Hand-over after the visit to the panel packer

The customer runs its own line of collaborative arms and pays for every repair and stopped hour. It needs a vacuum area gripper, a flat one that picks up panels by their top face. With the other users who have asked, we expect 1,500 a year.

**Work**
- The gripping face is 120 x 60 mm, to suit the narrow panels.
- It must hold 70 N square to the face, weight and acceleration together.
- Some panels have holes, or overhang. With a quarter of the face uncovered it must still hold 35 N.
- Steps in the panels reach 3 mm.
- It must let go within 0.5 s of a signal. A power cut must not drop the panel.

**Arm and supplies**
- The flange is ISO 9409-1-50-4-M6. Flange to gripping face may be 75 mm at most, and total mass 600 g.
- There is compressed air at the wrist but no vacuum line: 5 bar, never above 6, in an 8 x 6 mm hose. Use may reach 120 litres a minute of free air.
- The robot gives 24 V and two PNP signals through a five-pin, A-coded M12 connector. The gripper may draw 100 mA.
- They want a spare G1/8 port and an M5 gauge port to the vacuum, both plugged on delivery.

**Place and upkeep**
- The hall is dry but has cardboard dust: IP40. People work alongside, so 75 dB(A) at 1 m is the limit.
- The surface that touches the panels wears. It must be changed on the arm without tools.
- Whatever clogs must come out on the arm with hex keys.
- A gripper that has been taken off must go back only one way round.

We can mould, machine, cut and bend sheet, print and assemble in house. Regular suppliers cover castings, rubber, foam, springs, finishing, electronics and pneumatics.

**Design reasoning**

**What the face has to pull**

The load is 70 N, but whatever seals the face must also stay squeezed. Suction cups are the first candidate. Eight of 25 mm fit on 120 x 60 mm and give 3,900 mm², more than enough. But a hole under one cup costs an eighth of the pull, and a cup with its fitting is about 25 mm tall.

I choose a foam pad with 16 round cells of 12 mm, in staggered rows of 5, 6 and 5. Their area is 16 x 113 = 1,810 mm², which pulls 145 N at 80 kPa. The foam covers about 3,500 mm² and needs 10 kPa to stay squeezed by a quarter, or 35 N. So 70 N of load needs 105 N, or 58 kPa.

**Holes, overhangs and steps**

Each cell draws through its own 0.5 mm hole in a PET film. An open cell then leaks at most 0.196 mm² x 199 m/s = 2.3 litres a minute. Four open cells leak 9, where four bare 3 mm holes would pass 340 and end the vacuum. A check valve in each cell would leak less, but means 16 moving parts in cardboard dust.

The EPDM foam is 10 mm thick and stands 4 mm out of a pocket in the suction plate. A flat panel squeezes it until the panel meets the hard rim, which then locates it. A 3 mm step leaves only 1 mm of squeeze on the low side, short of the quarter, 2.5 mm, that the seal needs.

**Making vacuum at the wrist**

100 mA at 24 V is 2.4 W, too little for a pump of this flow, so compressed air does the work. One ejector with a 1.4 mm jet would use as much air as two with 1 mm jets. But an ejector's length grows with its jet: the 41 mm housing would become 58 mm, in a block 48 mm deep. I use two cartridges, one above the other at 10.6 mm pitch.

Each has two stages. A brass nozzle drives the first, which gives the deep vacuum. The second adds flow through two windows, until silicone flaps shut them. With no pressure lost on the way, both jets use 2 x 0.785 mm² x 199 m/s x 6 bar absolute = 112 litres a minute. I expect about 3.8 bar at the jets, and so about 90.

**Holding through a power cut**

The suction valve is normally open, so a dead cable leaves the ejectors running. The blow-off valve is normally closed. A direct solenoid on a 2.2 mm seat at 6 bar has to work against 2.3 N, which takes several watts. Pilot-operated valves need 0.6 W each, so both draw 50 mA. At 5 bar the pilot air pushes the 3.92 mm plunger with 6 N, against 1.9 N on the seat.

A 0.8 mm throttle meters the blow-off. The valve's full bore has 7.6 times its area, and would put far more pressure into a chamber built for vacuum.

**Plastic for the chamber and air duct, metal for the block**

The tray and suction plate are ABS and enclose the vacuum chamber. At 80 kPa the air presses them together with about 500 N over 6,200 mm². Seven posts in the tray carry the plate's middle, and the same force keeps the joint shut under load.

The hose's elbow screws into a brass bush in the tray. A 33 mm duct with a welded lid takes the air to a port under the ejector block. Duct and lid are ABS under pressure: 6 bar push on the lid with about 100 N, and its weld is to be proved before release. From there it stays in the valves and in drillings in 6061 aluminium. The block is also the load path from tray to wrist, by seven M3 screws below and four above. The M3 screws through ABS clamp on brass sleeves, so their preload does not creep away.

**Off the arm, and back one way**

A robot disc stays on the flange, and a collar on the gripper slips over it. Three M5 cone-point screws enter dimples in the disc. The dimples sit 0.3 mm above the screws' axes, so tightening draws the collar up. Load and gripper weigh 75 N, or 25 N a screw.

Three equal screws would allow three positions. A 4 mm key pin in the disc fits one hole in the collar and leaves one. The disc's lower 6 mm are relieved, so it turns freely until the pin drops in.

The stack is 21 mm of base, 24 of block, 7.5 of collar floor and 10 of disc: 62.5 mm.

**Processes at 1,500 a year**

- Tray, plate, duct lid and silencer cover are moulded in ABS, with draft on all tall walls. Their threads are in brass inserts and bushes.
- The ejector housings are moulded in acetal, with two slides that meet in the throat. The second nozzles are acetal too.
- Block, collar and disc are machined from bar. A casting would still need every bore and drilling.
- The drive nozzles and port bushes are turned brass. Film and stainless retainer are laser-cut; foam and felt are die-cut.
- Valves, M12 plug, elbow, port plugs, screws, seals and dust screen are bought.

**Leads and hose**

The hose pushes into a swivel elbow beside the block. Four leads run from the M12 plug to a small board under the collar, with a 0.5 A fuse and a transistor for each coil. Two pairs go on to the valves. The board lies in a 5.5 mm recess in the collar, and its sockets reach 4.95 mm above the block.

**Building it and keeping it running**

The tray gets its bushes, inserts, lid and fittings. The block gets its cartridges, retainer, silencer, valves and board, and is screwed on from inside the tray. Then come plate, film, foam, collar and disc.

On the arm, the foam peels off by hand and leaves the film in place. Two M2.5 screws free the silencer and retainer, and the cartridges pull out by their necks. Four M3 screws free the plate, and the dust screen behind it can then be prised from its seat.

**Check against the brief**

- Face 120 x 60 mm: met.
- 70 N: needs 58 kPa. I expect 80; to be tested.
- 35 N with a quarter uncovered: along a long side that opens a row of five, so eleven cells need 70 N / 1,244 mm² = 56 kPa while 12 litres a minute leak in. To be tested. Missed with a 48 mm hole under the middle: it opens ten cells, and the other six need 60 N / 679 mm² = 88 kPa, 25 N of it for the foam still covered. Before release, plate, film and foam must get more and smaller cells; the pattern is to be worked out and tested, and finer film holes may clog sooner.
- 3 mm steps: missed, as the foam's 4 mm of travel leave 1 of the 2.5 mm needed. Before release it must become 12 mm thick, which leaves 3, a quarter; its force at the rim and the seal over a step are to be tested.
- Release in 0.5 s: the 65 cm³ chamber needs 52 cm³ of free air, and the throttle passes about 550 cm³/s, so about 0.1 s. To be tested.
- Power cut: met as long as the air stays on. Missed when the cut stops the compressor too: the ejectors then run out of air and the panel drops.
- Length, 75 mm: met, 62.5 to the rim and 66.5 to the free foam.
- Mass, 600 g: estimated at 510, with 200 of it in collar, disc and their screws. To be weighed.
- Air, 120 litres a minute: met at 5 bar, with 112 at most. At 6 bar it would be 131 with no pressure lost on the way; to be tested, and above 120 the line needs a 5 bar regulator.
- Current, 100 mA: met, 50.
- Flange (four M6 on 50 mm), 8 mm hose, five-pin M12, G1/8 and M5 ports: met.
- IP40 and 75 dB(A): to be tested. The exhaust passes 6 mm of felt.
- Face changed without tools: met for the foam. Missed for the ABS rim, which panels touch too: it is part of the screwed plate, and needs a wear strip that peels off by hand.
- One way round: met, as the key pin fits one hole only.
- Clogging parts out on the arm with hex keys: met for ejectors, felts and film. The dust screen is pressed in, and prising it out with a key is to be tested. Missed for the valves, whose fine pilots need a filter in the air line.

There is no non-return valve, so a lost air supply drops the panel, with people alongside. Before release, the arm's air line must get one, with a pressure switch, a battery-fed alarm and a reservoir beside the arm, its size still to be worked out, that feeds the ejectors until the arm has set the panel down or, when a power cut stops both arm and compressor, until someone has taken it off by hand. The model doesn't have these changes yet: it still has the 16 cells of 12 mm, 10 mm foam and a bare rim, and lacks the non-return valve, pressure switch, alarm and reservoir.

No vacuum switch is fitted, so a weak hold goes unnoticed; the gauge port can take one, and the customer must be asked how the arm would read it. Valves and board can only be reached with the gripper off the arm and its collar removed. As dirt can clog the valves' 0.5 mm pilots, the air line must also get a filter, not yet in the model. The reach is my trade-off: silencer and plug stand 15 mm out behind the face, and the collar 7.5 mm over each long side, so the gripper cannot reach deep into a tight box.

design.py (build123d, millimetres) builds the pieces and their assembly, and ends with product, the parts list, where each made piece names the folder of its shop programs. Its other words: bodies: what moves as one, the first standing still; joins: how the copies of a body hold; joints: a tree, each at 0 in the pose drawn; holds_by: the pair that keeps a setting, or hand, or load; loose: taken away before the rest moves; flexible: thin and springy; cables: drawn only; order: each copy with the way it comes from, and how far; show: about six seconds of the product at work; stands: false if it is held, hung or bolted down; mounted: what a wall, door or bench holds; tube: a soft hose that may be pinched shut; prop: only held or worked on; hosted: borne by the machine named in part_of; bends: pressed aside as the other moves; part_of: the larger machine; limbs: a latch, tab or flap that bends as part of its piece; carries: the load of its use; yearly: how many are made in a year; spec: the ratings, loads, sizes and flows of such a product; drives: what moves each axis; tools: tool points with their payload. Part 1 of 2:

FILE: design.py
"""Vacuum area gripper, 120 x 60, with two ejectors and two valves, for an ISO 9409-1 robot flange."""
from math import cos, radians, sin, tan

from build123d import *


# ---- Suction base. Heights count from the underside of the rim.
FACE_L, FACE_W, FACE_R = 120, 60, 5
SEAM_Z, TRAY_TOP = 4.5, 21
TRAY_DRAFT, TRAY_EDGE_R = 2, 3
DRAFT, PIN_DRAFT = 1, 0.6
WALL = 2.5
CEILING = TRAY_TOP - WALL
CORNER_X, CORNER_Y = 104.4 / 2, 44.4 / 2
OPEN_CORNERS = [(CORNER_X, -CORNER_Y), (-CORNER_X, CORNER_Y)]
BLIND_CORNERS = [(CORNER_X, CORNER_Y), (-CORNER_X, -CORNER_Y)]  # screwed from below
CORNER_BORE = 6.5
CORNER_R, CORNER_FLOOR, CORNER_CORE = 5, WALL, 0.9
SLEEVE_D, SLEEVE_HOLE, SLEEVE_SEAT_D = 4.5, 3.2, 7  # the metal sleeves that take the screws' preload past the ABS
RIB_T, RIB_H, RIB_Y = 1.5, 5.5, 8.5
RIB_X = (-44, -28, -1.5)
POST_D = 3.6
POSTS = [(x, y) for x in RIB_X[1:] for y in (-RIB_Y, RIB_Y)] + [(9, 4), (31, -2), (46, 4)]
SPARE_INSERTS = [(RIB_X[1], -21.5), (-20.5, -23), (30, -13.5)]  # for the tray's other top modules; this block half covers two of them
INSERT_D, INSERT_L, INSERT_HOLE, INSERT_BOSS = 4, 5, 6, 7.2

# ---- Ports: G1/8 to ISO 228, and M5
G18_D, G18_PITCH, G18_L = 9.728, 0.907, 5.5
BUSH_D, BUSH_L, BUSH_WALL, BUSH_KNURL, KNURL_H = 14, 9, 2, 5.7, 0.3
BUSH_LOCK, BUSH_LOCK_D = -3.5, 13  # the retaining groove between the two knurled bands
BUSH_BORE, BUSH_PILOT, BUSH_RING = 13, 12.8, -8.1
AIR_PORT, VACUUM_PORT, GAUGE_PORT = (32.5, 14), (40.5, -11), (44.5, 17)
M5_INSERT_D, M5_INSERT_L, M5_PLUG_L = 6, 6, 5.5
ELBOW_H, ELBOW_REACH, ELBOW_TURN, ELBOW_D = 15, 18.5, -30, 14.4
HOSE_D, HOSE_BORE, HOSE_SEAT = 8, 6, 4.5
HOSE_RUN = [(36, 2.4), (68, 15), (107, 41), (175, 99)]  # out from the elbow's axis, and up
DUCT_L, DUCT_W, DUCT_WALL, DUCT_Z = 21.5, 4.4, 2, 10.3
LID_T, STUD_H, STUD_PLAY, BEAD_H = 1.5, 0.8, 0.2, 0.3

# ---- Plate, restrictors and foam
RIM_LAND, CORD_GROOVE_W, CORD_GROOVE_H, CORD_D = 0.9, 1.9, 1.3, 2
CUP_INSET = RIM_LAND + CORD_GROOVE_W
POCKET_INSET, POCKET_H, PLATE_T = 4.4, 6.3, 2.1
PLATE_TOP = POCKET_H + PLATE_T
FILM_T, RESTRICTOR_D, PLATE_HOLE = 0.3, 0.5, 3
FOAM_T, FOAM_GAP, FILM_GAP, CELL_D, CELL_PITCH, CELL_ROW = 10, 0.3, 0.7, 12, 17.5, 14
CELLS = [((i - (n - 1) / 2) * CELL_PITCH, y) for y, n in ((-CELL_ROW, 5), (0, 6), (CELL_ROW, 5)) for i in range(n)]

# ---- Ejector block. Heights count from its underside.
BLOCK_L, BLOCK_W, BLOCK_D, BLOCK_H, BLOCK_EDGE_R = 58, 48, 64, 24, 2
REAR = BLOCK_W / 2
ELBOW_ROOM_R = 8.5
BLOCK_SCREWS = [(-20, -7.5), (-21, 14), (3, 15), (5, -3), (8, -19.5), (21.5, -12), (15, 8)]  # close round the O-rings
COLLAR_SCREWS = [(-24, -12), (-24, 12), (24, -12), (24, 3)]
DOWELS = [(-24, 0), (24, -4.5)]
DOWEL_D, DOWEL_IN, DOWEL_TIGHT, DOWEL_PLAY, PILOT_DRILL = 3, 4.5, 0.02, 0.03, 2.8
PEG_D, PEG_H, PEG_HOLE = 2.9, 2.5, 3.1
EJECTOR_X, EJECTOR_MID, EJECTOR_PITCH = -11, BLOCK_H / 2, 10.6
EJECTOR_ZS = (EJECTOR_MID - EJECTOR_PITCH / 2, EJECTOR_MID + EJECTOR_PITCH / 2)
BORE_D, BORE_L = 9.5, 32
INLET_D, INLET_DRILL, INLET_REAMED, INLET_L = 6, 5.8, 37, 41.5
GALLERY, GALLERY_D, GALLERY_H = (EJECTOR_X, 3.5), 15, 20.5
RING_SEAT = 0.75  # for O-rings of 1 mm cord
FACE_CORD, FACE_SEAT = 1.5, 1.1  # the O-rings between block and tray, squeezed by 0.4
FACE_RING, FACE_SEAT_D = 4, 6.9  # the seat is 0.1 under the ring, and so holds it
GALLERY_RING, GROOVE_ID, GROOVE_W = 17, 17.3, 2  # the ring is stretched on the groove's inner wall, which so holds it
SCREEN_D, SCREEN_T, SCREEN_SEAT_D, SCREEN_SEAT, SUCTION_D = 16, 0.5, 15.75, 0.7, 13
BAY, BAY_L, BAY_W, BAY_R, BAY_Z = (9.5, -1.25), 22, 40.5, 3, 11
PLUG_X, PLUG_Z, PLUG_NECK = 13, BLOCK_H / 2, 8  # the neck brings the cable's nut out from under the collar
WELL, WELL_L, WELL_W, WELL_Z = (PLUG_X, 15), 13, 8, 5.5
PORT_D, PORT_DEPTH, BRANCH_ANGLE, THROTTLE_D, OUTLET_Z = PEG_HOLE, 1.3, 30, 0.8, 3.5
CROSS_Z, CROSS_ANGLE, CROSS_PAST, RISER = 4, 10, 0.5, (EJECTOR_X, -15.2)  # the drillings for the drive air
STOPPER_D, STOPPER_DRILL, STOPPER_L, STOPPER_THREAD, STOPPER_SUNK = 5, 4.2, 4, 6.5, 0.5  # the M5 set screws that close them
LEAD_IN = 0.4
PRESS = 0.08  # brass in plastic

# ---- Valves
VALVE_PITCH, VALVE_Y = 10.6, -13.5
SUCTION_X, BLOW_X = BAY[0] - VALVE_PITCH / 2, BAY[0] + VALVE_PITCH / 2
VALVE_PORT, VALVE_PORT_D, VALVE_SCREW_X = 3.5, 2.2, 3.1
SUPPLY_Y, OUTLET_Y = VALVE_Y + VALVE_PORT, VALVE_Y - VALVE_PORT
VALVE_W, VALVE_HEAD_L, VALVE_HEAD_H, VALVE_AXIS = 10, 14, 8.5, 4.5
VALVE_PILOT, VALVE_PILOT_H = (5, 26), 14
VALVE_PEGS, VALVE_PEG_D, VALVE_PEG_H, VALVE_PEG_DEPTH, VALVE_RING_SEAT_D = (9, 17), 2, 1.5, 1.8, 4.6
VALVE_SEAT, VALVE_STROKE, PLUNGER_L, VALVE_LEADS = 2, 0.7, 12, 11
VALVE_PORTS = [(x, y) for x in (SUCTION_X, BLOW_X) for y in (SUPPLY_Y, OUTLET_Y)]
VALVE_SCREWS = [(x + s * VALVE_SCREW_X, VALVE_Y) for x in (SUCTION_X, BLOW_X) for s in (-1, 1)]
VALVE_PEG_HOLES = [(x, VALVE_Y + y) for x in (SUCTION_X, BLOW_X) for y in VALVE_PEGS]
DUCT_END, DRIVE_PORT, BLOW_PORT = (BAY[0], SUPPLY_Y), (SUCTION_X, OUTLET_Y), (BLOW_X, OUTLET_Y)

# ---- Ejector cartridge. Lengths count along the jet from the housing's inlet end
CARTRIDGE_D, HOUSING_L = 9.3, 41
NOSE, NOSE_W, NOSE_PLAY = (30.1, 31.4), 7.6, 0.5
GRIP_D, GRIP_BEAD_D, GRIP_BEAD_L = 7.2, 9, 1.5
SEAT_D, SEAT_L, SEAT_LEAD, CHAMBER_D, CHAMBER_END = 7.5, 9.1, 0.3, 6.8, 17.1
KEY_FROM, KEY_RAMP, KEY_W = 11.1, 2, 5.5
WINDOW_W, WINDOWS = 4, [(4.1, 7.1), (11.5, 15.7)]
MIXER_D, THROAT_D, THROAT, OUTLET_D = 5, 3.2, (19.5, 22.5), 5.6
HOUSING_RING, RING_SLOT = 19.3, 1.3
WAIST, WAIST_D = (22.5, 27.5), 6.4
JET_D, JET_EXIT_D, JET_TIP, JET_TIP_D, JET_ROOT_D = 1, 1.3, 6.5, 2.2, 4.4
NOZZLE_COLLAR, NOZZLE_PLUG, NOZZLE_BACK, NOZZLE_RING = 1.5, 3.8, 5.9, -4.7
NOZZLE_BORE, NOZZLE_BORE_L, SPIGOT_D = 2.8, 9, 5.92
STAGE_D, STAGE_FLANGE, STAGE_HUB, STAGE_L, HUB_D, STAGE_TIP_D = 7.3, 1.6, 1.8, 9, 5.2, 3.8
STAGE_MOUTH, STAGE_ENTRY, STAGE_THROAT, STAGE_EXIT = 2.8, 1, 1.8, 2.3
LEG_D, LEG_R, LEG_L = 1.2, 2.95, SEAT_L - STAGE_FLANGE - NOZZLE_PLUG - 0.25
SLEEVE_BORE, SLEEVE_BEAD_D, SLEEVE_BEAD_L = 5, 7.2, 1
HUB_FLAT = 0.3
FLAP_L, FLAP_ARC, FLAP_SWING = 5.6, 100, 6

# ---- Silencer
COVER_L, COVER_W, COVER_H, COVER_R, COVER_WALL = 22, 23.4, 20, 3, 1.5
COVER_SCREW_X, TOWER_D, TOWER_BORE, TOWER_FLOOR = 6.8, 7.2, 4.8, 2
VENT_D, VENT_HUB, VENT_SPOKE = 8.2, 2.6, 1
RETAINER_T, FELT_T, FELTS, FELT_GAP = 1, 3, 2, 0.1

# ---- Valve board
BOARD_AT, BOARD_L, BOARD_W, BOARD_T, BOARD_LIFT = (-9.5, 0), 17, 39, 1.2, 0.8
BOARD_HOLES = [(5.5, -16.5), (5.5, 16.5)]
SOCKET_X, SOCKET_L, SOCKET_H = 7.5, 4.25, 2.95  # JST SH, side entry; x is the mouth
BLOW_SOCKET, SUCTION_SOCKET, SUPPLY_SOCKET = -9.5, VALVE_Y + VALVE_LEADS, 8.5
WIRE_D = 0.7

# ---- Collar and robot disc
COLLAR_D, COLLAR_H, COLLAR_FLOOR, COLLAR_EDGE_R, COLLAR_CHAMFER = 75, 17, 7.5, 2, 0.6
COLLAR_BORE, COLLAR_FLAT = 63, 37.1
COLLAR_SEAT, COLLAR_CBORE = 3, 6
ROOF_L, ROOF_W, ROOF_R, ROOF_H = 40.4, 43, 3.5, 5.5
SET_SCREWS, SET_ANGLE, SET_Z, SET_L = 3, 6, 11.5, 10
DISC_D, DISC_T, DISC_FLAT = 62.94, 10, 30.4
DISC_BORE, DISC_TURN = 24, -24
DISC_RELIEF, DISC_RELIEF_H = 0.3, 6  # the disc turns freely in the collar until its key has dropped in
CLOCK_R, CLOCK_ANGLE = 16, -54  # no other hole of the collar lies on the key's circle
CLOCK_D, CLOCK_IN, CLOCK_DRILL, CLOCK_DEPTH, CLOCK_BORE = 4, 6, 3.8, 7, 4.2
INDEX_ANGLE, INDEX_D = 90, 3.5  # marks that stand in line when the key is over its hole
DIMPLE_D, DIMPLE_PILOT, DIMPLE_DEPTH, DIMPLE_RISE = 4.6, 1.5, 2.6, 0.3  # the cone points bear low and draw the collar up
FLANGE_PCD, FLANGE_PILOT, FLANGE_PILOT_H, FLANGE_PIN = 50, 31.48, 3, 6  # ISO 9409-1-50-4-M6
FLANGE_CBORE, FLANGE_CBORE_H = 11, 6.4

# ---- Workpiece
SHEET_L, SHEET_W, SHEET_T, SHEET_LIFT = 135, 204, 7, 40
FACE_Z = SHEET_T

# ---- Tapped holes by size: pitch, tap drill, thread depth, drilled depth
TAPS = {2: (0.4, 1.6, 4.2, 4.8), 2.5: (0.45, 2.05, 5.8, 6.5), 3: (0.5, 2.5, 6, 6.8)}
BOARD_TAP = (4.8, 5.5)
M25_CLEAR, M3_CLEAR, M6_CLEAR, WASHER_T = 2.9, 3.4, 6.6, 0.5
UP = (Align.CENTER, Align.CENTER, Align.MIN)
DOWN = (Align.CENTER, Align.CENTER, Align.MAX)


def polar(radius, angle):
    return radius * cos(radians(angle)), radius * sin(radians(angle))


def lean(height, angle=DRAFT):
    """How far a drafted wall moves in over its height."""
    return height * tan(radians(angle))


def point_of(d):
    """The length of a 118 degree drill's point."""
    return d / 2 / tan(radians(59))


def level(builder, z):
    """The edges that lie at height z."""
    return builder.edges().filter_by(lambda edge: all(abs((edge @ t).Z - z) < 0.001 for t in (0, 0.5, 1)))


def turned(*profile):
    """A solid of revolution about z, from its (radius, z) corners."""
    with BuildPart() as body:
        with BuildSketch(Plane.XZ):
            with BuildLine():
                Polyline(*profile, close=True)
            make_face()
        revolve(axis=Axis.Z)
    return body.part


def drilled(d, depth):
    """What a twist drill takes out, down from z = 0."""
    return turned((0, 0), (d / 2, 0), (d / 2, -depth), (0, -depth - point_of(d)))


def tapped(size, depths=None):
    """A blind tapped hole, down from z = 0."""
    _, core, *usual = TAPS[size]
    thread, depth = depths or usual
    return turned((0, 0), (size / 2, 0), (size / 2, -thread), (core / 2, -thread), (core / 2, -depth), (0, -depth - point_of(core)))


def insert_seat(d, depth):
    """A cored hole for a heat-set insert, down from z = 0, at the size of the insert's body halfway down."""
    r, taper = d / 2, lean(depth / 2, PIN_DRAFT)
    return turned((0, 0), (r + taper, 0), (r - taper, -depth), (0, -depth))


def bush_seat():
    """A cored hole for a port bush, down from z = 0: the knurl's seat, a lead-in, and the O-ring's bore."""
    grip, bore, start = (BUSH_D - PRESS) / 2, BUSH_BORE / 2, BUSH_KNURL + 2 * LEAD_IN
    taper, seat = lean((BUSH_L - start) / 2), lean(BUSH_KNURL / 2, PIN_DRAFT)
    return turned((0, 0), (grip + seat, 0), (grip - seat, -BUSH_KNURL), (bore + taper, -start), (bore - taper, -BUSH_L), (0, -BUSH_L))


def sleeve_seat():
    """A hole for a screw's sleeve, down from z = 0 through a wall, with the seat of the sleeve's O-ring."""
    r, seat = (SLEEVE_D - PRESS) / 2, SLEEVE_SEAT_D / 2
    return turned((0, 0), (seat, 0), (seat, -RING_SEAT), (r, -RING_SEAT), (r, -WALL), (0, -WALL))


def boss(d, bottom):
    """A drafted boss that hangs from the tray's ceiling."""
    return turned((0, bottom), (d / 2, bottom), (d / 2 + lean(CEILING - bottom), CEILING), (0, CEILING))


def rib(start, end, height=RIB_H, thick=RIB_T):
    """A drafted rib under the tray's ceiling."""
    run = Vector(*end) - Vector(*start)
    foot = thick / 2 - lean(height)
    with BuildPart() as body:
        with BuildSketch(Plane((*start, CEILING), Vector(0, 0, 1).cross(run), run)):
            Polygon((-thick / 2, 0), (-foot, -height), (foot, -height), (thick / 2, 0), align=None)
        extrude(amount=run.length)
    return body.part


def slot(start, end, width):
    with BuildSketch() as outline:
        SlotCenterPoint(tuple((a + b) / 2 for a, b in zip(start, end)), end, width)
    return outline.sketch


def face_outline(inset):
    with BuildSketch() as outline:
        RectangleRounded(FACE_L - 2 * inset, FACE_W - 2 * inset, max(FACE_R - inset, 1))
    return outline.sketch


def corner_lobes(corners, radius):
    """Rounded lobes that reach from the corner screws out past the corners."""
    with BuildSketch() as lobes:
        with Locations(*[(x + (10 - radius) * x / CORNER_X, y + (10 - radius) * y / CORNER_Y) for x, y in corners]):
            RectangleRounded(20, 20, radius)
    return lobes.sketch


def pocket_outline(gap=0.0):
    """The foam's pocket, which goes round the corner screws."""
    with BuildSketch() as outline:
        Rectangle(FACE_L - 2 * (POCKET_INSET + gap), FACE_W - 2 * (POCKET_INSET + gap))
        add(corner_lobes(OPEN_CORNERS + BLIND_CORNERS, CORNER_R + gap), mode=Mode.SUBTRACT)
        fillet([v for v in outline.vertices() if max(abs(v.X) - FACE_L / 2, abs(v.Y) - FACE_W / 2) > -POCKET_INSET - gap - 0.01], 1.5)
    return outline.sketch


def block_outline():
    with BuildSketch() as outline:
        Rectangle(BLOCK_L, BLOCK_W)
        Circle(BLOCK_D / 2, mode=Mode.INTERSECT)
        with Locations(AIR_PORT):
            Circle(ELBOW_ROOM_R, mode=Mode.SUBTRACT)
        fillet(outline.vertices(), BLOCK_EDGE_R)
    return outline.sketch


def cover_outline(inset=0.0):
    with BuildSketch() as outline:
        RectangleRounded(COVER_L - 2 * inset, COVER_W - 2 * inset, COVER_R - inset)
    return outline.sketch


def silencer_room(gap=0.0):
    """The inside of the silencer cover, which goes round the two screw towers."""
    with BuildSketch() as outline:
        add(cover_outline(COVER_WALL + gap))
        for side in (-1, 1):
            add(slot((side * COVER_SCREW_X, 0), (side * COVER_L, 0), TOWER_D + 2 * gap), mode=Mode.SUBTRACT)
        fillet([v for v in outline.vertices() if abs(v.X) > COVER_SCREW_X + 1 and abs(v.Y) < TOWER_D], 1)
    return outline.sketch


def along_duct(distance):
    """A point on the air duct, measured from its inner end."""
    way = (Vector(*AIR_PORT) - Vector(*DUCT_END)).normalized() * distance
    return DUCT_END[0] + way.X, DUCT_END[1] + way.Y


def weld_bead():
    """The energy director round the duct's lid, which melts against the tray's flat face."""
    path = slot(DUCT_END, AIR_PORT, DUCT_W + DUCT_WALL).wire()
    with BuildPart() as bead:
        with BuildSketch(Plane(path @ 0, Vector(0, 0, 1).cross(path % 0), path % 0)):
            Polygon((-BEAD_H, 0), (BEAD_H, 0), (0, BEAD_H), align=None)
        sweep(path=path)
    return bead.part


def make_tray():
    with BuildPart() as tray:
        with BuildSketch(Plane.XY.offset(SEAM_Z)):
            add(face_outline(0))
        extrude(amount=TRAY_TOP - SEAM_Z, taper=TRAY_DRAFT)
        fillet(tray.edges().group_by(Axis.Z)[-1], TRAY_EDGE_R)
        with BuildSketch(Plane.XY.offset(SEAM_Z)):
            add(face_outline(WALL))
        extrude(amount=CEILING - SEAM_Z, taper=TRAY_DRAFT, mode=Mode.SUBTRACT)
        fillet(level(tray, CEILING), 1)

        # Corner bosses, ribs, and posts that carry the plate against the vacuum
        for x, y in OPEN_CORNERS:
            with BuildSketch(Plane.XY.offset(CEILING)):
                add(corner_lobes([(x, y)], CORNER_R))
                add(face_outline(WALL - 0.7), mode=Mode.INTERSECT)
            extrude(amount=PLATE_TOP - CEILING, taper=DRAFT)
        inside_x, inside_y = FACE_L / 2 - WALL + 0.5, FACE_W / 2 - WALL + 0.5
        for x, y in BLIND_CORNERS:
            add(boss(INSERT_BOSS, PLATE_TOP).moved(Pos(x, y)))
            add(rib((x, y), (inside_x * x / CORNER_X, y)))
            add(rib((x, y), (x, inside_y * y / CORNER_Y)))
        for x in RIB_X:
            add(rib((x, -inside_y), (x, inside_y)))
        for y in (-RIB_Y, RIB_Y):
            add(rib((-inside_x, y), (RIB_X[1], y)))
        with Locations(*POSTS):
            add(boss(POST_D, PLATE_TOP))

        # Port bosses and the air duct
        with Locations(AIR_PORT, VACUUM_PORT):
            add(boss(BUSH_D + 2 * BUSH_WALL, DUCT_Z))
        with Locations(GAUGE_PORT):
            add(boss(M5_INSERT_D + 2 * BUSH_WALL, TRAY_TOP - M5_INSERT_L - 1.5))
        add(rib(GAUGE_PORT, BLIND_CORNERS[0], height=5, thick=4))
        with Locations(*SPARE_INSERTS):
            add(boss(INSERT_BOSS, TRAY_TOP - INSERT_HOLE - 1.5))
        for end in (SPARE_INSERTS[0], (SPARE_INSERTS[1][0], -inside_y)):
            add(rib(SPARE_INSERTS[1], end, height=4.5, thick=4))
        with BuildSketch(Plane.XY.offset(DUCT_Z)):
            add(slot(DUCT_END, AIR_PORT, DUCT_W + 2 * DUCT_WALL))
        extrude(amount=CEILING - DUCT_Z, taper=-DRAFT)
        with BuildSketch(Plane.XY.offset(DUCT_Z)):
            add(slot(DUCT_END, along_duct(DUCT_L), DUCT_W))
        extrude(amount=CEILING - DUCT_Z, taper=DRAFT, mode=Mode.SUBTRACT)
        with BuildSketch(Plane.XY.offset(DUCT_Z)):
            add(slot(DUCT_END, AIR_PORT, DUCT_W))
        extrude(amount=TRAY_TOP - BUSH_L - DUCT_Z, taper=DRAFT, mode=Mode.SUBTRACT)

        # Seats for the bushes and inserts, and the screw holes
        top = Plane.XY.offset(TRAY_TOP)
        with Locations(top):
            with Locations(AIR_PORT, VACUUM_PORT):
                add(bush_seat(), mode=Mode.SUBTRACT)
            with Locations(VACUUM_PORT):
                Hole(4, TRAY_TOP - DUCT_Z)
            with Locations(GAUGE_PORT):
                add(insert_seat(M5_INSERT_D, M5_INSERT_L), mode=Mode.SUBTRACT)
                Hole(2, M5_INSERT_L + 1.5)
            with Locations(*SPARE_INSERTS):
                add(insert_seat(INSERT_D, INSERT_HOLE), mode=Mode.SUBTRACT)
            with Locations(*OPEN_CORNERS):
                deep = TRAY_TOP - PLATE_TOP - CORNER_FLOOR
                Cone(CORNER_BORE / 2 - lean(deep), CORNER_BORE / 2, deep, align=DOWN, mode=Mode.SUBTRACT)
            # Under the block: screws, supply, blow-off, suction port and pegs
            with Locations(*BLOCK_SCREWS):
                add(sleeve_seat(), mode=Mode.SUBTRACT)
            with Locations(DUCT_END, BLOW_PORT):
                Hole(PORT_D / 2, WALL)
            with Locations(GALLERY):
                Hole(SUCTION_D / 2, WALL)
            with Locations(*DOWELS):
                add(turned((0, 0), (PEG_D / 2, 0), (PEG_D / 2, PEG_H - LEAD_IN), (PEG_D / 2 - LEAD_IN, PEG_H), (0, PEG_H)))
        # From inside: the dust screen's seat and the corners
        with Locations((*GALLERY, CEILING)):
            Cylinder(SCREEN_SEAT_D / 2, SCREEN_SEAT, align=UP, mode=Mode.SUBTRACT)
        for corners, cutter in ((BLIND_CORNERS, insert_seat(INSERT_D, INSERT_HOLE + 1)), (OPEN_CORNERS, sleeve_seat())):
            with Locations(*[(x, y, PLATE_TOP) for x, y in corners]):
                add(cutter, rotation=(180, 0, 0), mode=Mode.SUBTRACT)
    return tray.part


def make_duct_lid():  # a stud in each end of the duct locates it for the weld
    with BuildPart() as lid:
        extrude(slot(DUCT_END, AIR_PORT, DUCT_W + 2 * DUCT_WALL), -LID_T)
        with Locations(DUCT_END, AIR_PORT):
            Cylinder((DUCT_W - STUD_PLAY) / 2, STUD_H, align=UP)
        chamfer(lid.edges().group_by(Axis.Z)[-1], 0.3)
        add(weld_bead())
    return lid.part


def bush_profile():
    """The port bush's outside from its inner end up to its face, without its two grooves."""
    r, pilot = BUSH_D / 2, BUSH_PILOT / 2
    return [(pilot - 0.3, -BUSH_L), (pilot, 0.3 - BUSH_L), (pilot, pilot - r - BUSH_KNURL), (r, -BUSH_KNURL), (r, 0)]


def make_port_bush():  # G1/8 to ISO 228; its face takes the fitting's seal, its knurls the torque, its upper groove the air's push, and its O-ring seals it to the tray
    with BuildPart() as bush:
        add(turned((G18_D / 2, -BUSH_L), *bush_profile(), (G18_D / 2, 0)))
        with BuildSketch(Plane.XZ), Locations((BUSH_BORE / 2 - RING_SEAT, BUSH_RING), (BUSH_LOCK_D / 2, BUSH_LOCK)):
            Rectangle(2, RING_SLOT, align=(Align.MIN, Align.MIN))
        revolve(axis=Axis.Z, mode=Mode.SUBTRACT)
    return bush.part


def make_suction_plate():
    with BuildPart() as plate:
        with BuildSketch(Plane.XY.offset(SEAM_Z)):
            add(face_outline(0))
        extrude(amount=-SEAM_Z, taper=DRAFT)
        # Groove for the sealing cord, the cup that enters the tray, and the foam's pocket
        with BuildSketch(Plane.XY.offset(SEAM_Z)):
            add(face_outline(RIM_LAND))
            add(face_outline(CUP_INSET), mode=Mode.SUBTRACT)
        extrude(amount=-CORD_GROOVE_H, mode=Mode.SUBTRACT)
        with BuildSketch(Plane.XY.offset(SEAM_Z)):
            add(face_outline(CUP_INSET))
        extrude(amount=PLATE_TOP - SEAM_Z, taper=TRAY_DRAFT)
        chamfer(plate.edges().group_by(Axis.Z)[-1], LEAD_IN)
        extrude(pocket_outline(), POCKET_H, taper=DRAFT, mode=Mode.SUBTRACT)
        fillet(level(plate, POCKET_H), 0.5)
        with Locations(Plane.XY.offset(PLATE_TOP)):
            with Locations(*CELLS):
                Hole(PLATE_HOLE / 2, PLATE_T)
            with Locations(*OPEN_CORNERS):
                add(insert_seat(INSERT_D, INSERT_HOLE), mode=Mode.SUBTRACT)
            with Locations(*BLIND_CORNERS):
                add(sleeve_seat(), mode=Mode.SUBTRACT)
        for corners, deep in ((OPEN_CORNERS, CORNER_CORE), (BLIND_CORNERS, PLATE_TOP - CORNER_FLOOR)):
            with Locations(*corners):
                Cone(CORNER_BORE / 2, CORNER_BORE / 2 - lean(deep), deep, align=UP, mode=Mode.SUBTRACT)
    return plate.part


def make_restrictor_film():  # lasting adhesive on its upper side only, left off over the plate's holes, so that no dust sticks
    with BuildPart() as film:
        with BuildSketch():
            add(pocket_outline(FILM_GAP))
            with Locations(*CELLS):
                Circle(RESTRICTOR_D / 2, mode=Mode.SUBTRACT)
        extrude(amount=FILM_T)
    return film.part


def make_foam_pad():  # its adhesive back peels off the film; it stands 4 proud, and a flat workpiece draws it flush with the rim
    with BuildPart() as pad:
        with BuildSketch():
            add(pocket_outline(FOAM_GAP))
            with Locations(*CELLS):
                Circle(CELL_D / 2, mode=Mode.SUBTRACT)
        extrude(amount=FOAM_T)
    return pad.part


def make_ejector_block():
    top = Plane.XY.offset(BLOCK_H)
    rear = Plane((0, REAR, 0), (1, 0, 0), (0, 1, 0))
    with BuildPart() as block:
        extrude(block_outline(), BLOCK_H)

        # Valve bay and the well behind the plug
        for at, length, width, floor in ((BAY, BAY_L, BAY_W, BAY_Z), (WELL, WELL_L, WELL_W, WELL_Z)):
            with BuildSketch(top), Locations(at):
                RectangleRounded(length, width, BAY_R)
            extrude(amount=floor - BLOCK_H, mode=Mode.SUBTRACT)
        with Locations(Plane.XY.offset(BAY_Z)):
            with Locations(*VALVE_PORTS):
                Hole(VALVE_RING_SEAT_D / 2, RING_SEAT)
            with Locations(DRIVE_PORT, BLOW_PORT):
                add(drilled(VALVE_PORT_D, BAY_Z - OUTLET_Z), mode=Mode.SUBTRACT)
            with Locations(*VALVE_PEG_HOLES):
                add(drilled(VALVE_PORT_D, VALVE_PEG_DEPTH), mode=Mode.SUBTRACT)
            with Locations(*VALVE_SCREWS):
                add(tapped(2), mode=Mode.SUBTRACT)
        with Locations(top):
            with Locations(*COLLAR_SCREWS):
                add(tapped(3), mode=Mode.SUBTRACT)
            with Locations(*BOARD_SCREWS):
                add(tapped(2, BOARD_TAP), mode=Mode.SUBTRACT)
            with Locations(*DOWELS):
                add(drilled(PILOT_DRILL, DOWEL_IN + 1.5), mode=Mode.SUBTRACT)
                CounterSinkHole((DOWEL_D - DOWEL_TIGHT) / 2, DOWEL_D / 2 + 0.3, DOWEL_IN, 90)

        # Underside: vacuum gallery, the seats of the three O-rings, and the throttle that meters the blow-off
        with Locations(GALLERY):
            Cylinder(GALLERY_D / 2, GALLERY_H, align=UP, mode=Mode.SUBTRACT)
        with BuildSketch():
            with Locations(GALLERY):
                Circle(GROOVE_ID / 2 + GROOVE_W)
                Circle(GROOVE_ID / 2, mode=Mode.SUBTRACT)
            with Locations(DUCT_END, BLOW_PORT):
                Circle(FACE_SEAT_D / 2)
        extrude(amount=FACE_SEAT, mode=Mode.SUBTRACT)
        for holes, cutter in ((BLOCK_SCREWS, tapped(3)), (DOWELS, drilled(PEG_HOLE, PEG_H + 0.5)), ([DUCT_END], drilled(PORT_D, PORT_DEPTH)), ([BLOW_PORT], drilled(THROTTLE_D, OUTLET_Z))):
            with Locations(*holes):
                add(cutter, rotation=(180, 0, 0), mode=Mode.SUBTRACT)

        # Compressed air stays in drillings: two branches up to the valves, a cross hole to the lower ejector, a riser to the upper
        with Locations(*BRANCHES):
            add(drilled(VALVE_PORT_D, BRANCH_L), mode=Mode.SUBTRACT)
        for mouth, depth in STOPPED_HOLES:
            with Locations(mouth):
                add(drilled(STOPPER_DRILL, depth), mode=Mode.SUBTRACT)
                Cylinder(STOPPER_D / 2, STOPPER_THREAD, align=DOWN, mode=Mode.SUBTRACT)

        # Rear face: cartridge bores, silencer screws and the plug's M12 x 1 thread
        r, inlet = BORE_D / 2, INLET_D / 2
        bore = turned((0, 0), (r + LEAD_IN, 0), (r, -LEAD_IN), (r, -BORE_L), (inlet + LEAD_IN, -BORE_L), (inlet, -BORE_L - LEAD_IN), (inlet, -INLET_REAMED),
                      (INLET_DRILL / 2, -INLET_REAMED), (INLET_DRILL / 2, -INLET_L), (0, -INLET_L - point_of(INLET_DRILL)))
        with Locations(rear):
            with Locations(*[(EJECTOR_X, -z) for z in EJECTOR_ZS]):
                add(bore, mode=Mode.SUBTRACT)
            with Locations(*[(x, -EJECTOR_MID) for x in COVER_SCREWS]):
                add(tapped(2.5), mode=Mode.SUBTRACT)
            with Locations((PLUG_X, -PLUG_Z)):
                Hole(6, REAR - WELL[1])
    return block.part


def make_collar():
    with BuildPart() as collar:
        Cylinder(COLLAR_D / 2, COLLAR_H, align=UP)
        fillet(collar.edges().sort_by(Axis.Z)[0], COLLAR_EDGE_R)
        with Locations((0, 0, COLLAR_FLOOR)):
            Cylinder(COLLAR_BORE / 2, COLLAR_H, align=UP, mode=Mode.SUBTRACT)
        chamfer(collar.edges().group_by(Axis.Z)[-1], COLLAR_CHAMFER)
        with PolarLocations(COLLAR_FLAT, SET_SCREWS, SET_ANGLE):
            Box(5, 20, COLLAR_H, align=(Align.MIN, Align.CENTER, Align.MIN), mode=Mode.SUBTRACT)
            with Locations(Pos(0, 0, SET_Z) * Rot(0, 90, 0)):
                Hole(2.5, COLLAR_FLAT - COLLAR_BORE / 2 + 1)
        # Room for the board and leads, and the screws and dowels of the block
        with BuildSketch():
            RectangleRounded(ROOF_L, ROOF_W, ROOF_R)
        extrude(amount=ROOF_H, mode=Mode.SUBTRACT)
        with Locations(Plane.XY.offset(COLLAR_FLOOR)):
            with Locations(*COLLAR_SCREWS):
                CounterBoreHole(M3_CLEAR / 2, COLLAR_CBORE / 2, COLLAR_FLOOR - COLLAR_SEAT, COLLAR_FLOOR)
            with Locations(*DOWELS):
                Hole((DOWEL_D + DOWEL_PLAY) / 2, COLLAR_FLOOR)
            # The hole for the disc's key, and the index mark
            with Locations(CLOCK_HOLE):
                CounterSinkHole(CLOCK_BORE / 2, CLOCK_BORE / 2 + LEAD_IN, COLLAR_FLOOR - ROOF_H, 90)
        with Locations((*COLLAR_INDEX, COLLAR_H)):
            Cone(0, INDEX_D / 2, INDEX_D / 2, align=DOWN, mode=Mode.SUBTRACT)
        with Locations(*DOWELS):
            Cone(DOWEL_D / 2 + 0.3, DOWEL_D / 2, 0.3, align=UP, mode=Mode.SUBTRACT)
    return collar.part


def disc_relief_profile():
    """The disc's rim from its underside up to the land that centres the collar."""
    r, relieved = DISC_D / 2, (DISC_D - DISC_RELIEF) / 2
    return [(relieved - LEAD_IN, 0), (relieved, LEAD_IN), (relieved, DISC_RELIEF_H), (r, DISC_RELIEF_H + LEAD_IN)]


def make_robot_disc():
    r, pilot, bore, top = DISC_D / 2, FLANGE_PILOT / 2, DISC_BORE / 2, DISC_T + FLANGE_PILOT_H
    with BuildPart() as disc:
        add(turned((bore, 0), *disc_relief_profile(), (r, DISC_T - LEAD_IN), (r - LEAD_IN, DISC_T), (pilot, DISC_T),
                   (pilot, top - LEAD_IN), (pilot - LEAD_IN, top), (bore + LEAD_IN, top), (bore, top - LEAD_IN)))
        with PolarLocations(DISC_FLAT, SET_SCREWS, SET_ANGLE - DISC_TURN):
            Box(5, 20, DISC_T, align=(Align.MIN, Align.CENTER, Align.MIN), mode=Mode.SUBTRACT)
            with Locations(Pos(0, 0, DIMPLE_Z) * Rot(0, 90, 0)):
                add(drilled(DIMPLE_PILOT, DIMPLE_DEPTH), mode=Mode.SUBTRACT)
                Cone(0, DIMPLE_D / 2, DIMPLE_D / 2, align=DOWN, mode=Mode.SUBTRACT)
        # ISO 9409-1-50-4-M6 screws and dowel, the key that clocks the gripper, and the index mark
        with Locations(*FLANGE_SCREWS):
            Cylinder(M6_CLEAR / 2, DISC_T, align=UP, mode=Mode.SUBTRACT)
            Cylinder(FLANGE_CBORE / 2, FLANGE_CBORE_H, align=UP, mode=Mode.SUBTRACT)
        with Locations((FLANGE_PCD / 2, 0, DISC_T)):
            CounterSinkHole((FLANGE_PIN - DOWEL_TIGHT) / 2, FLANGE_PIN / 2 + LEAD_IN, DISC_T, 90)
        with Locations(Pos(*CLOCK_PIN) * Rot(180, 0, 0)):
            add(drilled(CLOCK_DRILL, CLOCK_DEPTH), mode=Mode.SUBTRACT)
            CounterSinkHole((CLOCK_D - DOWEL_TIGHT) / 2, CLOCK_D / 2 + 0.3, CLOCK_IN, 90)
        with Locations((*DISC_INDEX, DISC_T)):
            Cone(0, INDEX_D / 2, INDEX_D / 2, align=DOWN, mode=Mode.SUBTRACT)
    return disc.part


def housing_room():
    """The inside of the ejector housing, from inlet to outlet. The chamber's two flats key the flaps to their windows; mouth, shoulder and flats have lead-ins."""
    seat, flange, chamber = SEAT_D / 2, STAGE_D / 2, CHAMBER_D / 2 + lean(CHAMBER_END - SEAT_L, PIN_DRAFT)
    inner = seat - lean(SEAT_L - NOZZLE_PLUG, PIN_DRAFT)
    with BuildPart() as room:
        add(turned((0, 0), (seat + SEAT_LEAD, 0), (seat, SEAT_LEAD), (seat, NOZZLE_PLUG), (inner, SEAT_L + flange - inner), (chamber, SEAT_L + flange - chamber),
                   (CHAMBER_D / 2, CHAMBER_END), (MIXER_D / 2, CHAMBER_END), (THROAT_D / 2, THROAT[0]), (THROAT_D / 2, THROAT[1]), (OUTLET_D / 2, HOUSING_L), (0, HOUSING_L)))
        key, start, end = KEY_W / 2, KEY_FROM + KEY_RAMP, CHAMBER_END + 1
        with BuildSketch(Plane.YZ):
            Polygon((key + lean(end - start, PIN_DRAFT), start), (chamber, KEY_FROM), (SEAT_D, KEY_FROM), (SEAT_D, end), (key, end), align=None)
            mirror(about=Plane.YZ)
        extrude(amount=SEAT_D, both=True, mode=Mode.SUBTRACT)
    return room.part


def make_ejector_housing():
    r, waist, grip, slot_r = CARTRIDGE_D / 2, WAIST_D / 2, GRIP_D / 2, BORE_D / 2 - RING_SEAT
    bead, bead_z = GRIP_BEAD_D / 2, HOUSING_L - GRIP_BEAD_L
    with BuildPart() as housing:
        add(turned((0, 0), (r, 0), (r, HOUSING_RING), (slot_r, HOUSING_RING), (slot_r, HOUSING_RING + RING_SLOT), (r, HOUSING_RING + RING_SLOT),
                   (r, WAIST[0]), (waist - 0.4, WAIST[0] + 0.5), (waist, WAIST[1] - 0.5), (r, WAIST[1]), (r, NOSE[1]), (grip, NOSE[1]),
                   (grip, bead_z), (bead, bead_z), (bead, HOUSING_L - LEAD_IN), (bead - LEAD_IN, HOUSING_L), (0, HOUSING_L)))
        # Two flats on the nose clock the cartridge in the retainer; finger and thumb pull it out by the bead on the neck beyond
        with Locations((0, 0, NOSE[0])), GridLocations(1, NOSE_W + 2, 1, 2):
            Box(CARTRIDGE_D, 2, HOUSING_L, align=UP, mode=Mode.SUBTRACT)
        with BuildSketch(Plane.YZ.offset(-CARTRIDGE_D)):
            for start, end in WINDOWS:
                with Locations((0, (start + end) / 2)):
                    RectangleRounded(WINDOW_W, end - start, 0.8)
        extrude(amount=2 * CARTRIDGE_D, mode=Mode.SUBTRACT)
        add(housing_room(), mode=Mode.SUBTRACT)
    return housing.part


def nozzle_inlet_profile():
    """The drive nozzle's outside from its inlet end up to the collar, without the O-ring's groove."""
    spigot = SPIGOT_D / 2
    return [(spigot - 0.3, -NOZZLE_BACK), (spigot, 0.3 - NOZZLE_BACK), (spigot, -NOZZLE_COLLAR), (CARTRIDGE_D / 2 - 0.3, -NOZZLE_COLLAR), (CARTRIDGE_D / 2, 0.3 - NOZZLE_COLLAR)]


def nozzle_tip_profile():
    """The drive nozzle's outside from its tip back to the collar."""
    plug = (SEAT_D + PRESS) / 2
    return [(JET_TIP_D / 2, JET_TIP), (JET_ROOT_D / 2, NOZZLE_PLUG), (plug - 0.3, NOZZLE_PLUG), (plug, NOZZLE_PLUG - 0.3), (plug, 0), (CARTRIDGE_D / 2, 0)]


def make_drive_nozzle():  # its smooth plug stretches the housing's mouth by 1 per cent, to 9.37 outside; air pushes it into its seat
    with BuildPart() as nozzle:
        add(turned((0, -NOZZLE_BACK), *nozzle_inlet_profile(), *nozzle_tip_profile()[::-1], (0, JET_TIP)))
        with BuildSketch(Plane.XZ), Locations((INLET_D / 2 - RING_SEAT, NOZZLE_RING)):
            Rectangle(2, RING_SLOT, align=(Align.MIN, Align.MIN))
        revolve(axis=Axis.Z, mode=Mode.SUBTRACT)
        with Locations((0, 0, -NOZZLE_BACK)):
            add(drilled(NOZZLE_BORE, NOZZLE_BORE_L), rotation=(180, 0, 0), mode=Mode.SUBTRACT)
        with Locations((0, 0, JET_TIP)):
            CounterSinkHole(JET_D / 2, JET_EXIT_D / 2, JET_TIP, 60)
    return nozzle.part


def hub_outline(d):
    """The second nozzle's hub, or the flap sleeve's bore: two flats clock the flaps."""
    with BuildSketch() as outline:
        Circle(d / 2)
        Rectangle(2 * d, d - 2 * HUB_FLAT, mode=Mode.INTERSECT)
    return outline.sketch


def make_second_nozzle():
    flange, hub, tip, step = STAGE_D / 2, HUB_D / 2, STAGE_TIP_D / 2, STAGE_FLANGE + STAGE_HUB
    with BuildPart() as nozzle:
        add(turned((STAGE_MOUTH / 2, 0), (flange, 0), (flange, STAGE_FLANGE), (hub, STAGE_FLANGE), (hub, step - 0.3), (hub - 0.3, step),
                   (tip + lean(STAGE_L - step), step), (tip, STAGE_L), (STAGE_EXIT / 2, STAGE_L), (STAGE_THROAT / 2, step), (STAGE_THROAT / 2, STAGE_ENTRY)))
        with Locations((0, 0, STAGE_FLANGE)), GridLocations(1, HUB_D - 2 * HUB_FLAT + 2, 1, 2):
            Box(HUB_D, 2, STAGE_HUB, align=UP, mode=Mode.SUBTRACT)
        # Three legs reach to the drive nozzle, which so holds this one on its shoulder
        with PolarLocations(LEG_R, 3, 30):
            Cone(LEG_D / 2 - lean(LEG_L), LEG_D / 2, LEG_L, align=DOWN)
    return nozzle.part


def make_flap_sleeve():  # its bead, squeezed by a fifth between hub and housing, centres the second nozzle and seals the stages apart
    r, bead, tip = CHAMBER_D / 2, SLEEVE_BEAD_D / 2, STAGE_HUB + FLAP_L
    with BuildPart() as sleeve:
        add(turned((0, 0), (bead, 0), (bead, SLEEVE_BEAD_L), (r, STAGE_HUB - 0.2), (r, tip - LEAD_IN), (r - LEAD_IN, tip), (0, tip)))
        extrude(hub_outline(SLEEVE_BORE), tip, mode=Mode.SUBTRACT)
        with BuildSketch(Plane.XY.offset(STAGE_HUB)), PolarLocations(0, 2):
            Polygon((0, 0), polar(CHAMBER_D, FLAP_ARC / 2), polar(CHAMBER_D, 180 - FLAP_ARC / 2), align=None)
        extrude(amount=FLAP_L, mode=Mode.SUBTRACT)
    return sleeve.part


def nose_hole():
    with BuildSketch() as hole:
        Circle((CARTRIDGE_D + NOSE_PLAY) / 2)
        Rectangle(2 * BORE_D, NOSE_W + NOSE_PLAY, mode=Mode.INTERSECT)
        fillet(hole.vertices().filter_by(lambda v: abs(v.Y) > 1), 0.8)
    return hole.sketch


def make_retainer():
    with BuildPart() as retainer:
        with BuildSketch():
            add(cover_outline())
            with GridLocations(1, EJECTOR_PITCH, 1, 2):
                add(nose_hole(), mode=Mode.SUBTRACT)
            with GridLocations(2 * COVER_SCREW_X, 1, 2, 1):
                Circle(M25_CLEAR / 2, mode=Mode.SUBTRACT)
        extrude(amount=RETAINER_T)
    return retainer.part


def make_silencer_felt():  # open, porous felt without holes, 3 from the diffusers: all the exhaust passes through it
    with BuildPart() as felt:
        extrude(silencer_room(FELT_GAP), FELT_T)
    return felt.part


def make_silencer_cover():  # on the rear of the block
    with BuildPart() as cover:
        extrude(cover_outline(), COVER_H, taper=DRAFT)
        fillet(cover.edges().group_by(Axis.Z)[-1], 1)
        extrude(silencer_room(), COVER_H - COVER_WALL, taper=DRAFT, mode=Mode.SUBTRACT)
        fillet(level(cover, COVER_H - COVER_WALL), 0.4)
        with Locations((0, 0, COVER_H)), GridLocations(2 * COVER_SCREW_X, 1, 2, 1):
            deep = COVER_H - TOWER_FLOOR
            Cone(TOWER_BORE / 2, TOWER_BORE / 2 + lean(deep), deep, align=DOWN, mode=Mode.SUBTRACT)
            Hole(M25_CLEAR / 2, COVER_H)
        # A round grille with four spokes for each ejector
        with BuildSketch(Plane.XY.offset(COVER_H)), GridLocations(1, EJECTOR_PITCH, 1, 2):
            Circle(VENT_D / 2)
            Circle(VENT_HUB / 2, mode=Mode.SUBTRACT)
            for angle in (-45, 45):
                Rectangle(VENT_D + 1, VENT_SPOKE, angle, mode=Mode.SUBTRACT)
        extrude(amount=-COVER_WALL, mode=Mode.SUBTRACT)
    return cover.part


def make_valve_board():
    with BuildPart() as board:
        with BuildSketch():
            Rectangle(BOARD_L, BOARD_W)
            with Locations(*BOARD_HOLES):
                Circle(1.1, mode=Mode.SUBTRACT)
        extrude(amount=BOARD_T)
    return board.part


# ---- Bought parts

def hexagon(across, height):
    with BuildPart() as prism:
        with BuildSketch():
            RegularPolygon(across / 2, 6, major_radius=False)
        extrude(amount=height)
    return prism.part


def make_cap_screw(d, length):
    head, key = {2: (3.8, 1.5), 2.5: (4.5, 2), 3: (5.5, 2.5), 6: (10, 5)}[d]
    with BuildPart() as screw:
        add(turned((0, -length), (0.39 * d, -length), (d / 2, 0.11 * d - length), (d / 2, 0), (head / 2, 0), (head / 2, 0.9 * d), (head / 2 - 0.09 * d, d), (0, d)))
        with Locations((0, 0, 0.45 * d)):
            add(hexagon(key, d), mode=Mode.SUBTRACT)
    return screw.part


def make_set_screw():
    with BuildPart() as screw:
        add(turned((0, -SET_L), (0.6, -SET_L), (2.5, 1.9 - SET_L), (2.5, -0.5), (2, 0), (0, 0)))
        with Locations((0, 0, -3)):
            add(hexagon(2.5, 3), mode=Mode.SUBTRACT)
    return screw.part


def make_stopper():
    r = STOPPER_D / 2
    with BuildPart() as screw:
        add(turned((0, -STOPPER_L), (r - 0.6, -STOPPER_L), (r, 0.6 - STOPPER_L), (r, 0), (0, 0)))
        with Locations((0, 0, -2)):
            add(hexagon(2.5, 2), mode=Mode.SUBTRACT)
    return screw.part


def make_dowel(d, length):
    with BuildPart() as dowel:
        Cylinder(d / 2, length, align=UP)
        chamfer(dowel.edges().filter_by(GeomType.CIRCLE), d / 10)
    return dowel.part


def make_ring(bore, d, height, align=UP):
    """Washers, sleeves, spacers and inserts."""
    with BuildPart() as ring:
        Cylinder(d / 2, height, align=align)
        Cylinder(bore / 2, height, align=align, mode=Mode.SUBTRACT)
    return ring.part


def make_o_ring(bore, cord=1):
    with BuildPart() as ring:
        Torus((bore + cord) / 2, cord / 2)
    return ring.part


def make_laid_ring(outline, cord):
    """An endless cord, as it lies along an outline."""
    path = outline.wire()
    with BuildPart() as ring:
        with BuildSketch(Plane(path @ 0, z_dir=path % 0)):
            Circle(cord / 2)
        sweep(path=path)
    return ring.part


def make_dust_screen():
    with BuildPart() as screen:
        with BuildSketch():
            Circle(SCREEN_D / 2)
            with Locations(*[spot for spot in GridLocations(1.25, 1.25, 9, 9).local_locations if spot.position.length < SUCTION_D / 2 - 0.7]):
                Rectangle(1, 1, mode=Mode.SUBTRACT)
        extrude(amount=SCREEN_T)
    return screen.part


def make_port_plug(thread, length, head, height, key, ring=None):
    """With the bore of an O-ring, the head has a seat for it."""
    r = thread / 2
    seat = [(r, RING_SEAT), (ring / 2 + 1.25, RING_SEAT), (ring / 2 + 1.25, 0)] if ring else [(r, 0)]
    with BuildPart() as plug:
        add(turned((0, -length), (r - 0.5, -length), (r, 0.5 - length), *seat, (head / 2, 0), (head / 2, height - 0.4), (head / 2 - 0.4, height), (0, height)))
        with Locations((0, 0, -1)):
            add(hexagon(key, height + 1), mode=Mode.SUBTRACT)
    return plug.part


def make_elbow():
    r, thread, top = ELBOW_D / 2, G18_D / 2, ELBOW_H + 8.6
    barrel = Pos(0, 0, ELBOW_H) * Rot(0, 90, 0)
    with BuildPart() as elbow:
        add(turned((0, -G18_L), (thread - 0.5, -G18_L), (thread, 0.5 - G18_L), (thread, RING_SEAT), (6.2, RING_SEAT), (6.2, 0), (6.8, 0), (6.8, 1.6), (5.5, 1.6), (5.5, 6.5), (0, 6.5)))
        with Locations((0, 0, 2)):
            add(hexagon(12, 4), rotation=(0, 0, 10))
        add(knuckle(r + 0.3, 6.5, top))
        with Locations(barrel):
            add(turned((0, 0), (r - 0.4, 0), (r - 0.4, ELBOW_REACH - 2), (5, ELBOW_REACH - 2), (5, ELBOW_REACH - 1.2), (r, ELBOW_REACH - 1.2),
                       (r, ELBOW_REACH - 0.3), (r - 0.3, ELBOW_REACH), (0, ELBOW_REACH)))
            add(turned((0, 3), (r + 0.2, 3), (r + 0.2, 6), (r - 0.4, 6.6), (0, 6.6)))
            add(turned((0, -2), (2.6, -2), (2.6, HOSE_SEAT), (HOSE_D / 2, HOSE_SEAT), (HOSE_D / 2, ELBOW_REACH), (0, ELBOW_REACH)), mode=Mode.SUBTRACT)
        with Locations((0, 0, -G18_L)):
            Cylinder(2.8, G18_L + ELBOW_H + 3, align=UP, mode=Mode.SUBTRACT)
    return elbow.part


def knuckle(radius, bottom, top):
    with BuildPart() as body:
        with Locations((0, 0, bottom)):
            Cylinder(radius, top - bottom, align=UP)
        fillet(body.edges().sort_by(Axis.Z)[-1], 5)
        fillet(body.edges().sort_by(Axis.Z)[0], 1.5)
    return body.part


def make_hose():
    with BuildPart() as hose:
        with BuildLine(Plane.XZ):
            Line((HOSE_SEAT, 0), (ELBOW_REACH + 1, 0))
            Spline((ELBOW_REACH + 1, 0), *HOSE_RUN, tangents=[(1, 0), polar(1, 41)])
        with BuildSketch(Plane.YZ.offset(HOSE_SEAT)):
            Circle(HOSE_D / 2)
            Circle(HOSE_BORE / 2, mode=Mode.SUBTRACT)
        sweep()
    return hose.part

def make_valve_case():  # 10 mm manifold valve; the pilot solenoid in its tall end, and the pilot's passages, aren't drawn
    axis = Pos(0, 0, VALVE_AXIS) * Rot(-90, 0, 0)
    bore, end = VALVE_PORT_D / 2, VALVE_SEAT + VALVE_STROKE + PLUNGER_L
    with BuildPart() as case:
        with BuildSketch():
            RectangleRounded(VALVE_W, VALVE_HEAD_L, 1)
        extrude(amount=VALVE_HEAD_H)
        with BuildSketch(), Locations((0, sum(VALVE_PILOT) / 2)):
            RectangleRounded(VALVE_W, VALVE_PILOT[1] - VALVE_PILOT[0], 1)
        extrude(amount=VALVE_PILOT_H)
        with Locations(*[(0, y) for y in VALVE_PEGS]):
            Cylinder(VALVE_PEG_D / 2, VALVE_PEG_H, align=DOWN)
        chamfer(case.edges().group_by(Axis.Z)[0], 0.3)
        with Locations(axis):
            add(turned((0, -VALVE_PORT), (bore, -VALVE_PORT), (bore, VALVE_SEAT), (2.9, VALVE_SEAT), (2.9, 6), (2, 6), (2, end), (0, end)), mode=Mode.SUBTRACT)
        with GridLocations(1, 2 * VALVE_PORT, 1, 2):
            Cylinder(bore + 0.1, VALVE_AXIS + 1.3, align=UP, mode=Mode.SUBTRACT)
        with GridLocations(2 * VALVE_SCREW_X, 1, 2, 1):
            Cylinder(1.1, VALVE_HEAD_H, align=UP, mode=Mode.SUBTRACT)
    return case.part


def make_valve_plunger():  # the main poppet, which pilot air drives as a piston
    with BuildPart() as plunger:
        Cylinder(1.96, PLUNGER_L, align=UP)
    return plunger.part


def make_panel_plug():  # M12 x 1, A-coded, to IEC 61076-2-101
    start = 3 + PLUG_NECK
    with BuildPart() as plug:
        add(turned((0, -5), (5.5, -5), (6, -4.5), (6, 0), (6.5, 0), (6.5, start), (6, start), (6, start + 9.5), (5.5, start + 10), (4.15, start + 10), (4.15, start + 1), (0, start + 1)))
        add(hexagon(14, 3), rotation=(0, 0, 30))
        with Locations((0, 0, start + 1)):
            with PolarLocations(2.5, 4, 45):
                Cylinder(0.5, 6.5, align=UP)
            Cylinder(0.5, 6.5, align=UP)
            with Locations((0, 4)):
                Cylinder(0.7, 8, align=UP)
    return plug.part


def make_socket(poles):  # mouth at x = 0, keyed by the slot in its roof
    with BuildPart() as socket:
        Box(SOCKET_L, poles + 2, SOCKET_H, align=(Align.MAX, Align.CENTER, Align.MIN))
        with Locations((0, 0, 0.5)):
            Box(3, poles + 1, 1.9, align=(Align.MAX, Align.CENTER, Align.MIN), mode=Mode.SUBTRACT)
            Box(3, 0.8, 2.15, align=(Align.MAX, Align.CENTER, Align.MIN), mode=Mode.SUBTRACT)
    return socket.part


def make_lead_plug(poles):
    with BuildPart() as plug:
        with Locations((0, 0, 0.5)):
            Box(3, poles + 1.06, 1.9, align=(Align.MAX, Align.CENTER, Align.MIN))
            Box(3, 0.7, 2.1, align=(Align.MAX, Align.CENTER, Align.MIN))
        with Locations((0, 0, 0.15)):
            Box(2, poles + 2, 2.8, align=(Align.MIN, Align.CENTER, Align.MIN))
    return plug.part


def make_sheet():
    with BuildPart() as sheet:
        Box(SHEET_L, SHEET_W, SHEET_T, align=DOWN)
        chamfer(sheet.edges(), 0.5)
    return sheet.part


# ---- Places worked out from the sizes
BOARD_SCREWS = [(BOARD_AT[0] + x, BOARD_AT[1] + y) for x, y in BOARD_HOLES]
COVER_SCREWS = (EJECTOR_X - COVER_SCREW_X, EJECTOR_X + COVER_SCREW_X)
FLANGE_SCREWS = [polar(FLANGE_PCD / 2, 45 + 90 * i) for i in range(4)]
CLOCK_HOLE, CLOCK_PIN = polar(CLOCK_R, CLOCK_ANGLE), polar(CLOCK_R, CLOCK_ANGLE - DISC_TURN)
COLLAR_INDEX, DISC_INDEX = polar((COLLAR_D + COLLAR_BORE) / 4, INDEX_ANGLE), polar(DISC_D / 2 - LEAD_IN, INDEX_ANGLE - DISC_TURN)
BRANCH_Z = BAY_Z - RING_SEAT - VALVE_PITCH / 2 / tan(radians(BRANCH_ANGLE))
BRANCH_L = VALVE_PITCH / 2 / sin(radians(BRANCH_ANGLE)) + 1
BRANCHES = [Pos(*DUCT_END, BRANCH_Z) * Rot(0, 180 + side * BRANCH_ANGLE, 0) for side in (-1, 1)]
CROSS_L = (BLOCK_L / 2 + SUCTION_X) / cos(radians(CROSS_ANGLE)) + STOPPER_SUNK
CROSS_MOUTH = Pos(*DRIVE_PORT, CROSS_Z) * Rot(0, 0, -CROSS_ANGLE) * Rot(0, -90, 0) * Pos(0, 0, CROSS_L)
RISER_MOUTH = Pos(*RISER, BLOCK_H)
STOPPED_HOLES = [(CROSS_MOUTH, CROSS_L + CROSS_PAST), (RISER_MOUTH, BLOCK_H - EJECTOR_ZS[0])]
DIMPLE_Z = SET_Z - COLLAR_FLOOR + DIMPLE_RISE
SET_OUT = DISC_FLAT - DIMPLE_D / 2 + DIMPLE_RISE + 0.6 + SET_L
BLOCK_Z = FACE_Z + TRAY_TOP
COLLAR_Z = BLOCK_Z + BLOCK_H
BOARD_TOP = COLLAR_Z + BOARD_LIFT + BOARD_T
HOUSING_Y = REAR - BORE_L + NOZZLE_COLLAR
FELT_Z = RETAINER_T + COVER_H - COVER_WALL - FELTS * FELT_T
FOAM_Z = POCKET_H - FILM_T - FOAM_T

if __name__ == "__main__":
    face, deck, roof = Pos(0, 0, FACE_Z), Pos(0, 0, BLOCK_Z), Pos(0, 0, COLLAR_Z)
    flip, rearward = Rot(180, 0, 0), Rot(-90, 0, 0)
    disc = roof * Pos(0, 0, COLLAR_FLOOR) * Rot(0, 0, DISC_TURN)
    elbow = deck * Pos(*AIR_PORT) * Rot(0, 0, ELBOW_TURN)
    ejectors = [deck * Pos(EJECTOR_X, HOUSING_Y, z) * rearward for z in EJECTOR_ZS]
    silencer = deck * Pos(EJECTOR_X, REAR, EJECTOR_MID) * rearward
    suction, blow = (deck * Pos(x, VALVE_Y, BAY_Z) for x in (SUCTION_X, BLOW_X))
    suction_socket, blow_socket, supply_socket = (Pos(BOARD_AT[0] + SOCKET_X, y, BOARD_TOP) for y in (SUCTION_SOCKET, BLOW_SOCKET, SUPPLY_SOCKET))
    block_seats = [face * Pos(x, y, CEILING) * flip for x, y in BLOCK_SCREWS]
    plate_seats = [face * Pos(x, y, PLATE_TOP + CORNER_FLOOR) for x, y in OPEN_CORNERS] + [face * Pos(x, y, PLATE_TOP - CORNER_FLOOR) * flip for x, y in BLIND_CORNERS]
    seal, face_seal = Pos(0, 0, RING_SEAT / 2), Pos(0, 0, FACE_SEAT / 2)

    m3_screw, m3_insert = make_cap_screw(3, 8), make_ring(3, INSERT_D, INSERT_L, DOWN)
    housing, drive_nozzle, second_nozzle, flap_sleeve = make_ejector_housing(), make_drive_nozzle(), make_second_nozzle(), make_flap_sleeve()
    bush, felt, valve_case, plunger = make_port_bush(), make_silencer_felt(), make_valve_case(), make_valve_plunger()
    coil_socket, coil_plug = make_socket(2), make_lead_plug(2)
    sleeve, sleeve_ring, face_ring = make_ring(SLEEVE_HOLE, SLEEVE_D, WALL, DOWN), make_o_ring(SLEEVE_D), make_o_ring(FACE_RING, FACE_CORD)

    assembly = Compound(children=[
        face * make_tray(),  # Tray-1
        face * Pos(0, 0, DUCT_Z) * make_duct_lid(),  # Duct lid-1
        face * make_suction_plate(),  # Suction plate-1
        face * Pos(0, 0, POCKET_H - FILM_T) * make_restrictor_film(),  # Restrictor film-1
        face * Pos(0, 0, FOAM_Z) * make_foam_pad(),  # Foam pad-1
        face * Pos(0, 0, SEAM_Z - CORD_GROOVE_H / 2) * make_laid_ring(face_outline(RIM_LAND + CORD_GROOVE_W / 2), CORD_D),  # Plate seal-1
        *[face * Pos(x, y, PLATE_TOP) * m3_insert for x, y in OPEN_CORNERS],  # Insert M3
        *[face * Pos(x, y, PLATE_TOP) * flip * m3_insert for x, y in BLIND_CORNERS],  # Insert M3
        *[deck * Pos(x, y) * m3_insert for x, y in SPARE_INSERTS],  # Insert M3
        deck * Pos(*GAUGE_PORT) * make_ring(5, M5_INSERT_D, M5_INSERT_L, DOWN),  # Insert M5-1
        *[deck * Pos(x, y) * bush for x, y in (AIR_PORT, VACUUM_PORT)],  # Port bush
        *[deck * Pos(x, y, BUSH_RING + RING_SLOT / 2) * make_o_ring(BUSH_BORE - 2 * RING_SEAT) for x, y in (AIR_PORT, VACUUM_PORT)],  # Bush O-ring
        *[seat * sleeve for seat in block_seats + plate_seats],  # Screw sleeve
        *[seat * Pos(0, 0, -WALL) * seal * sleeve_ring for seat in block_seats + plate_seats],  # Sleeve O-ring
        *[seat * make_ring(3, 7, WASHER_T) for seat in block_seats],  # Block washer
        *[seat * make_ring(3, 5.8, WASHER_T) for seat in plate_seats],  # Plate washer
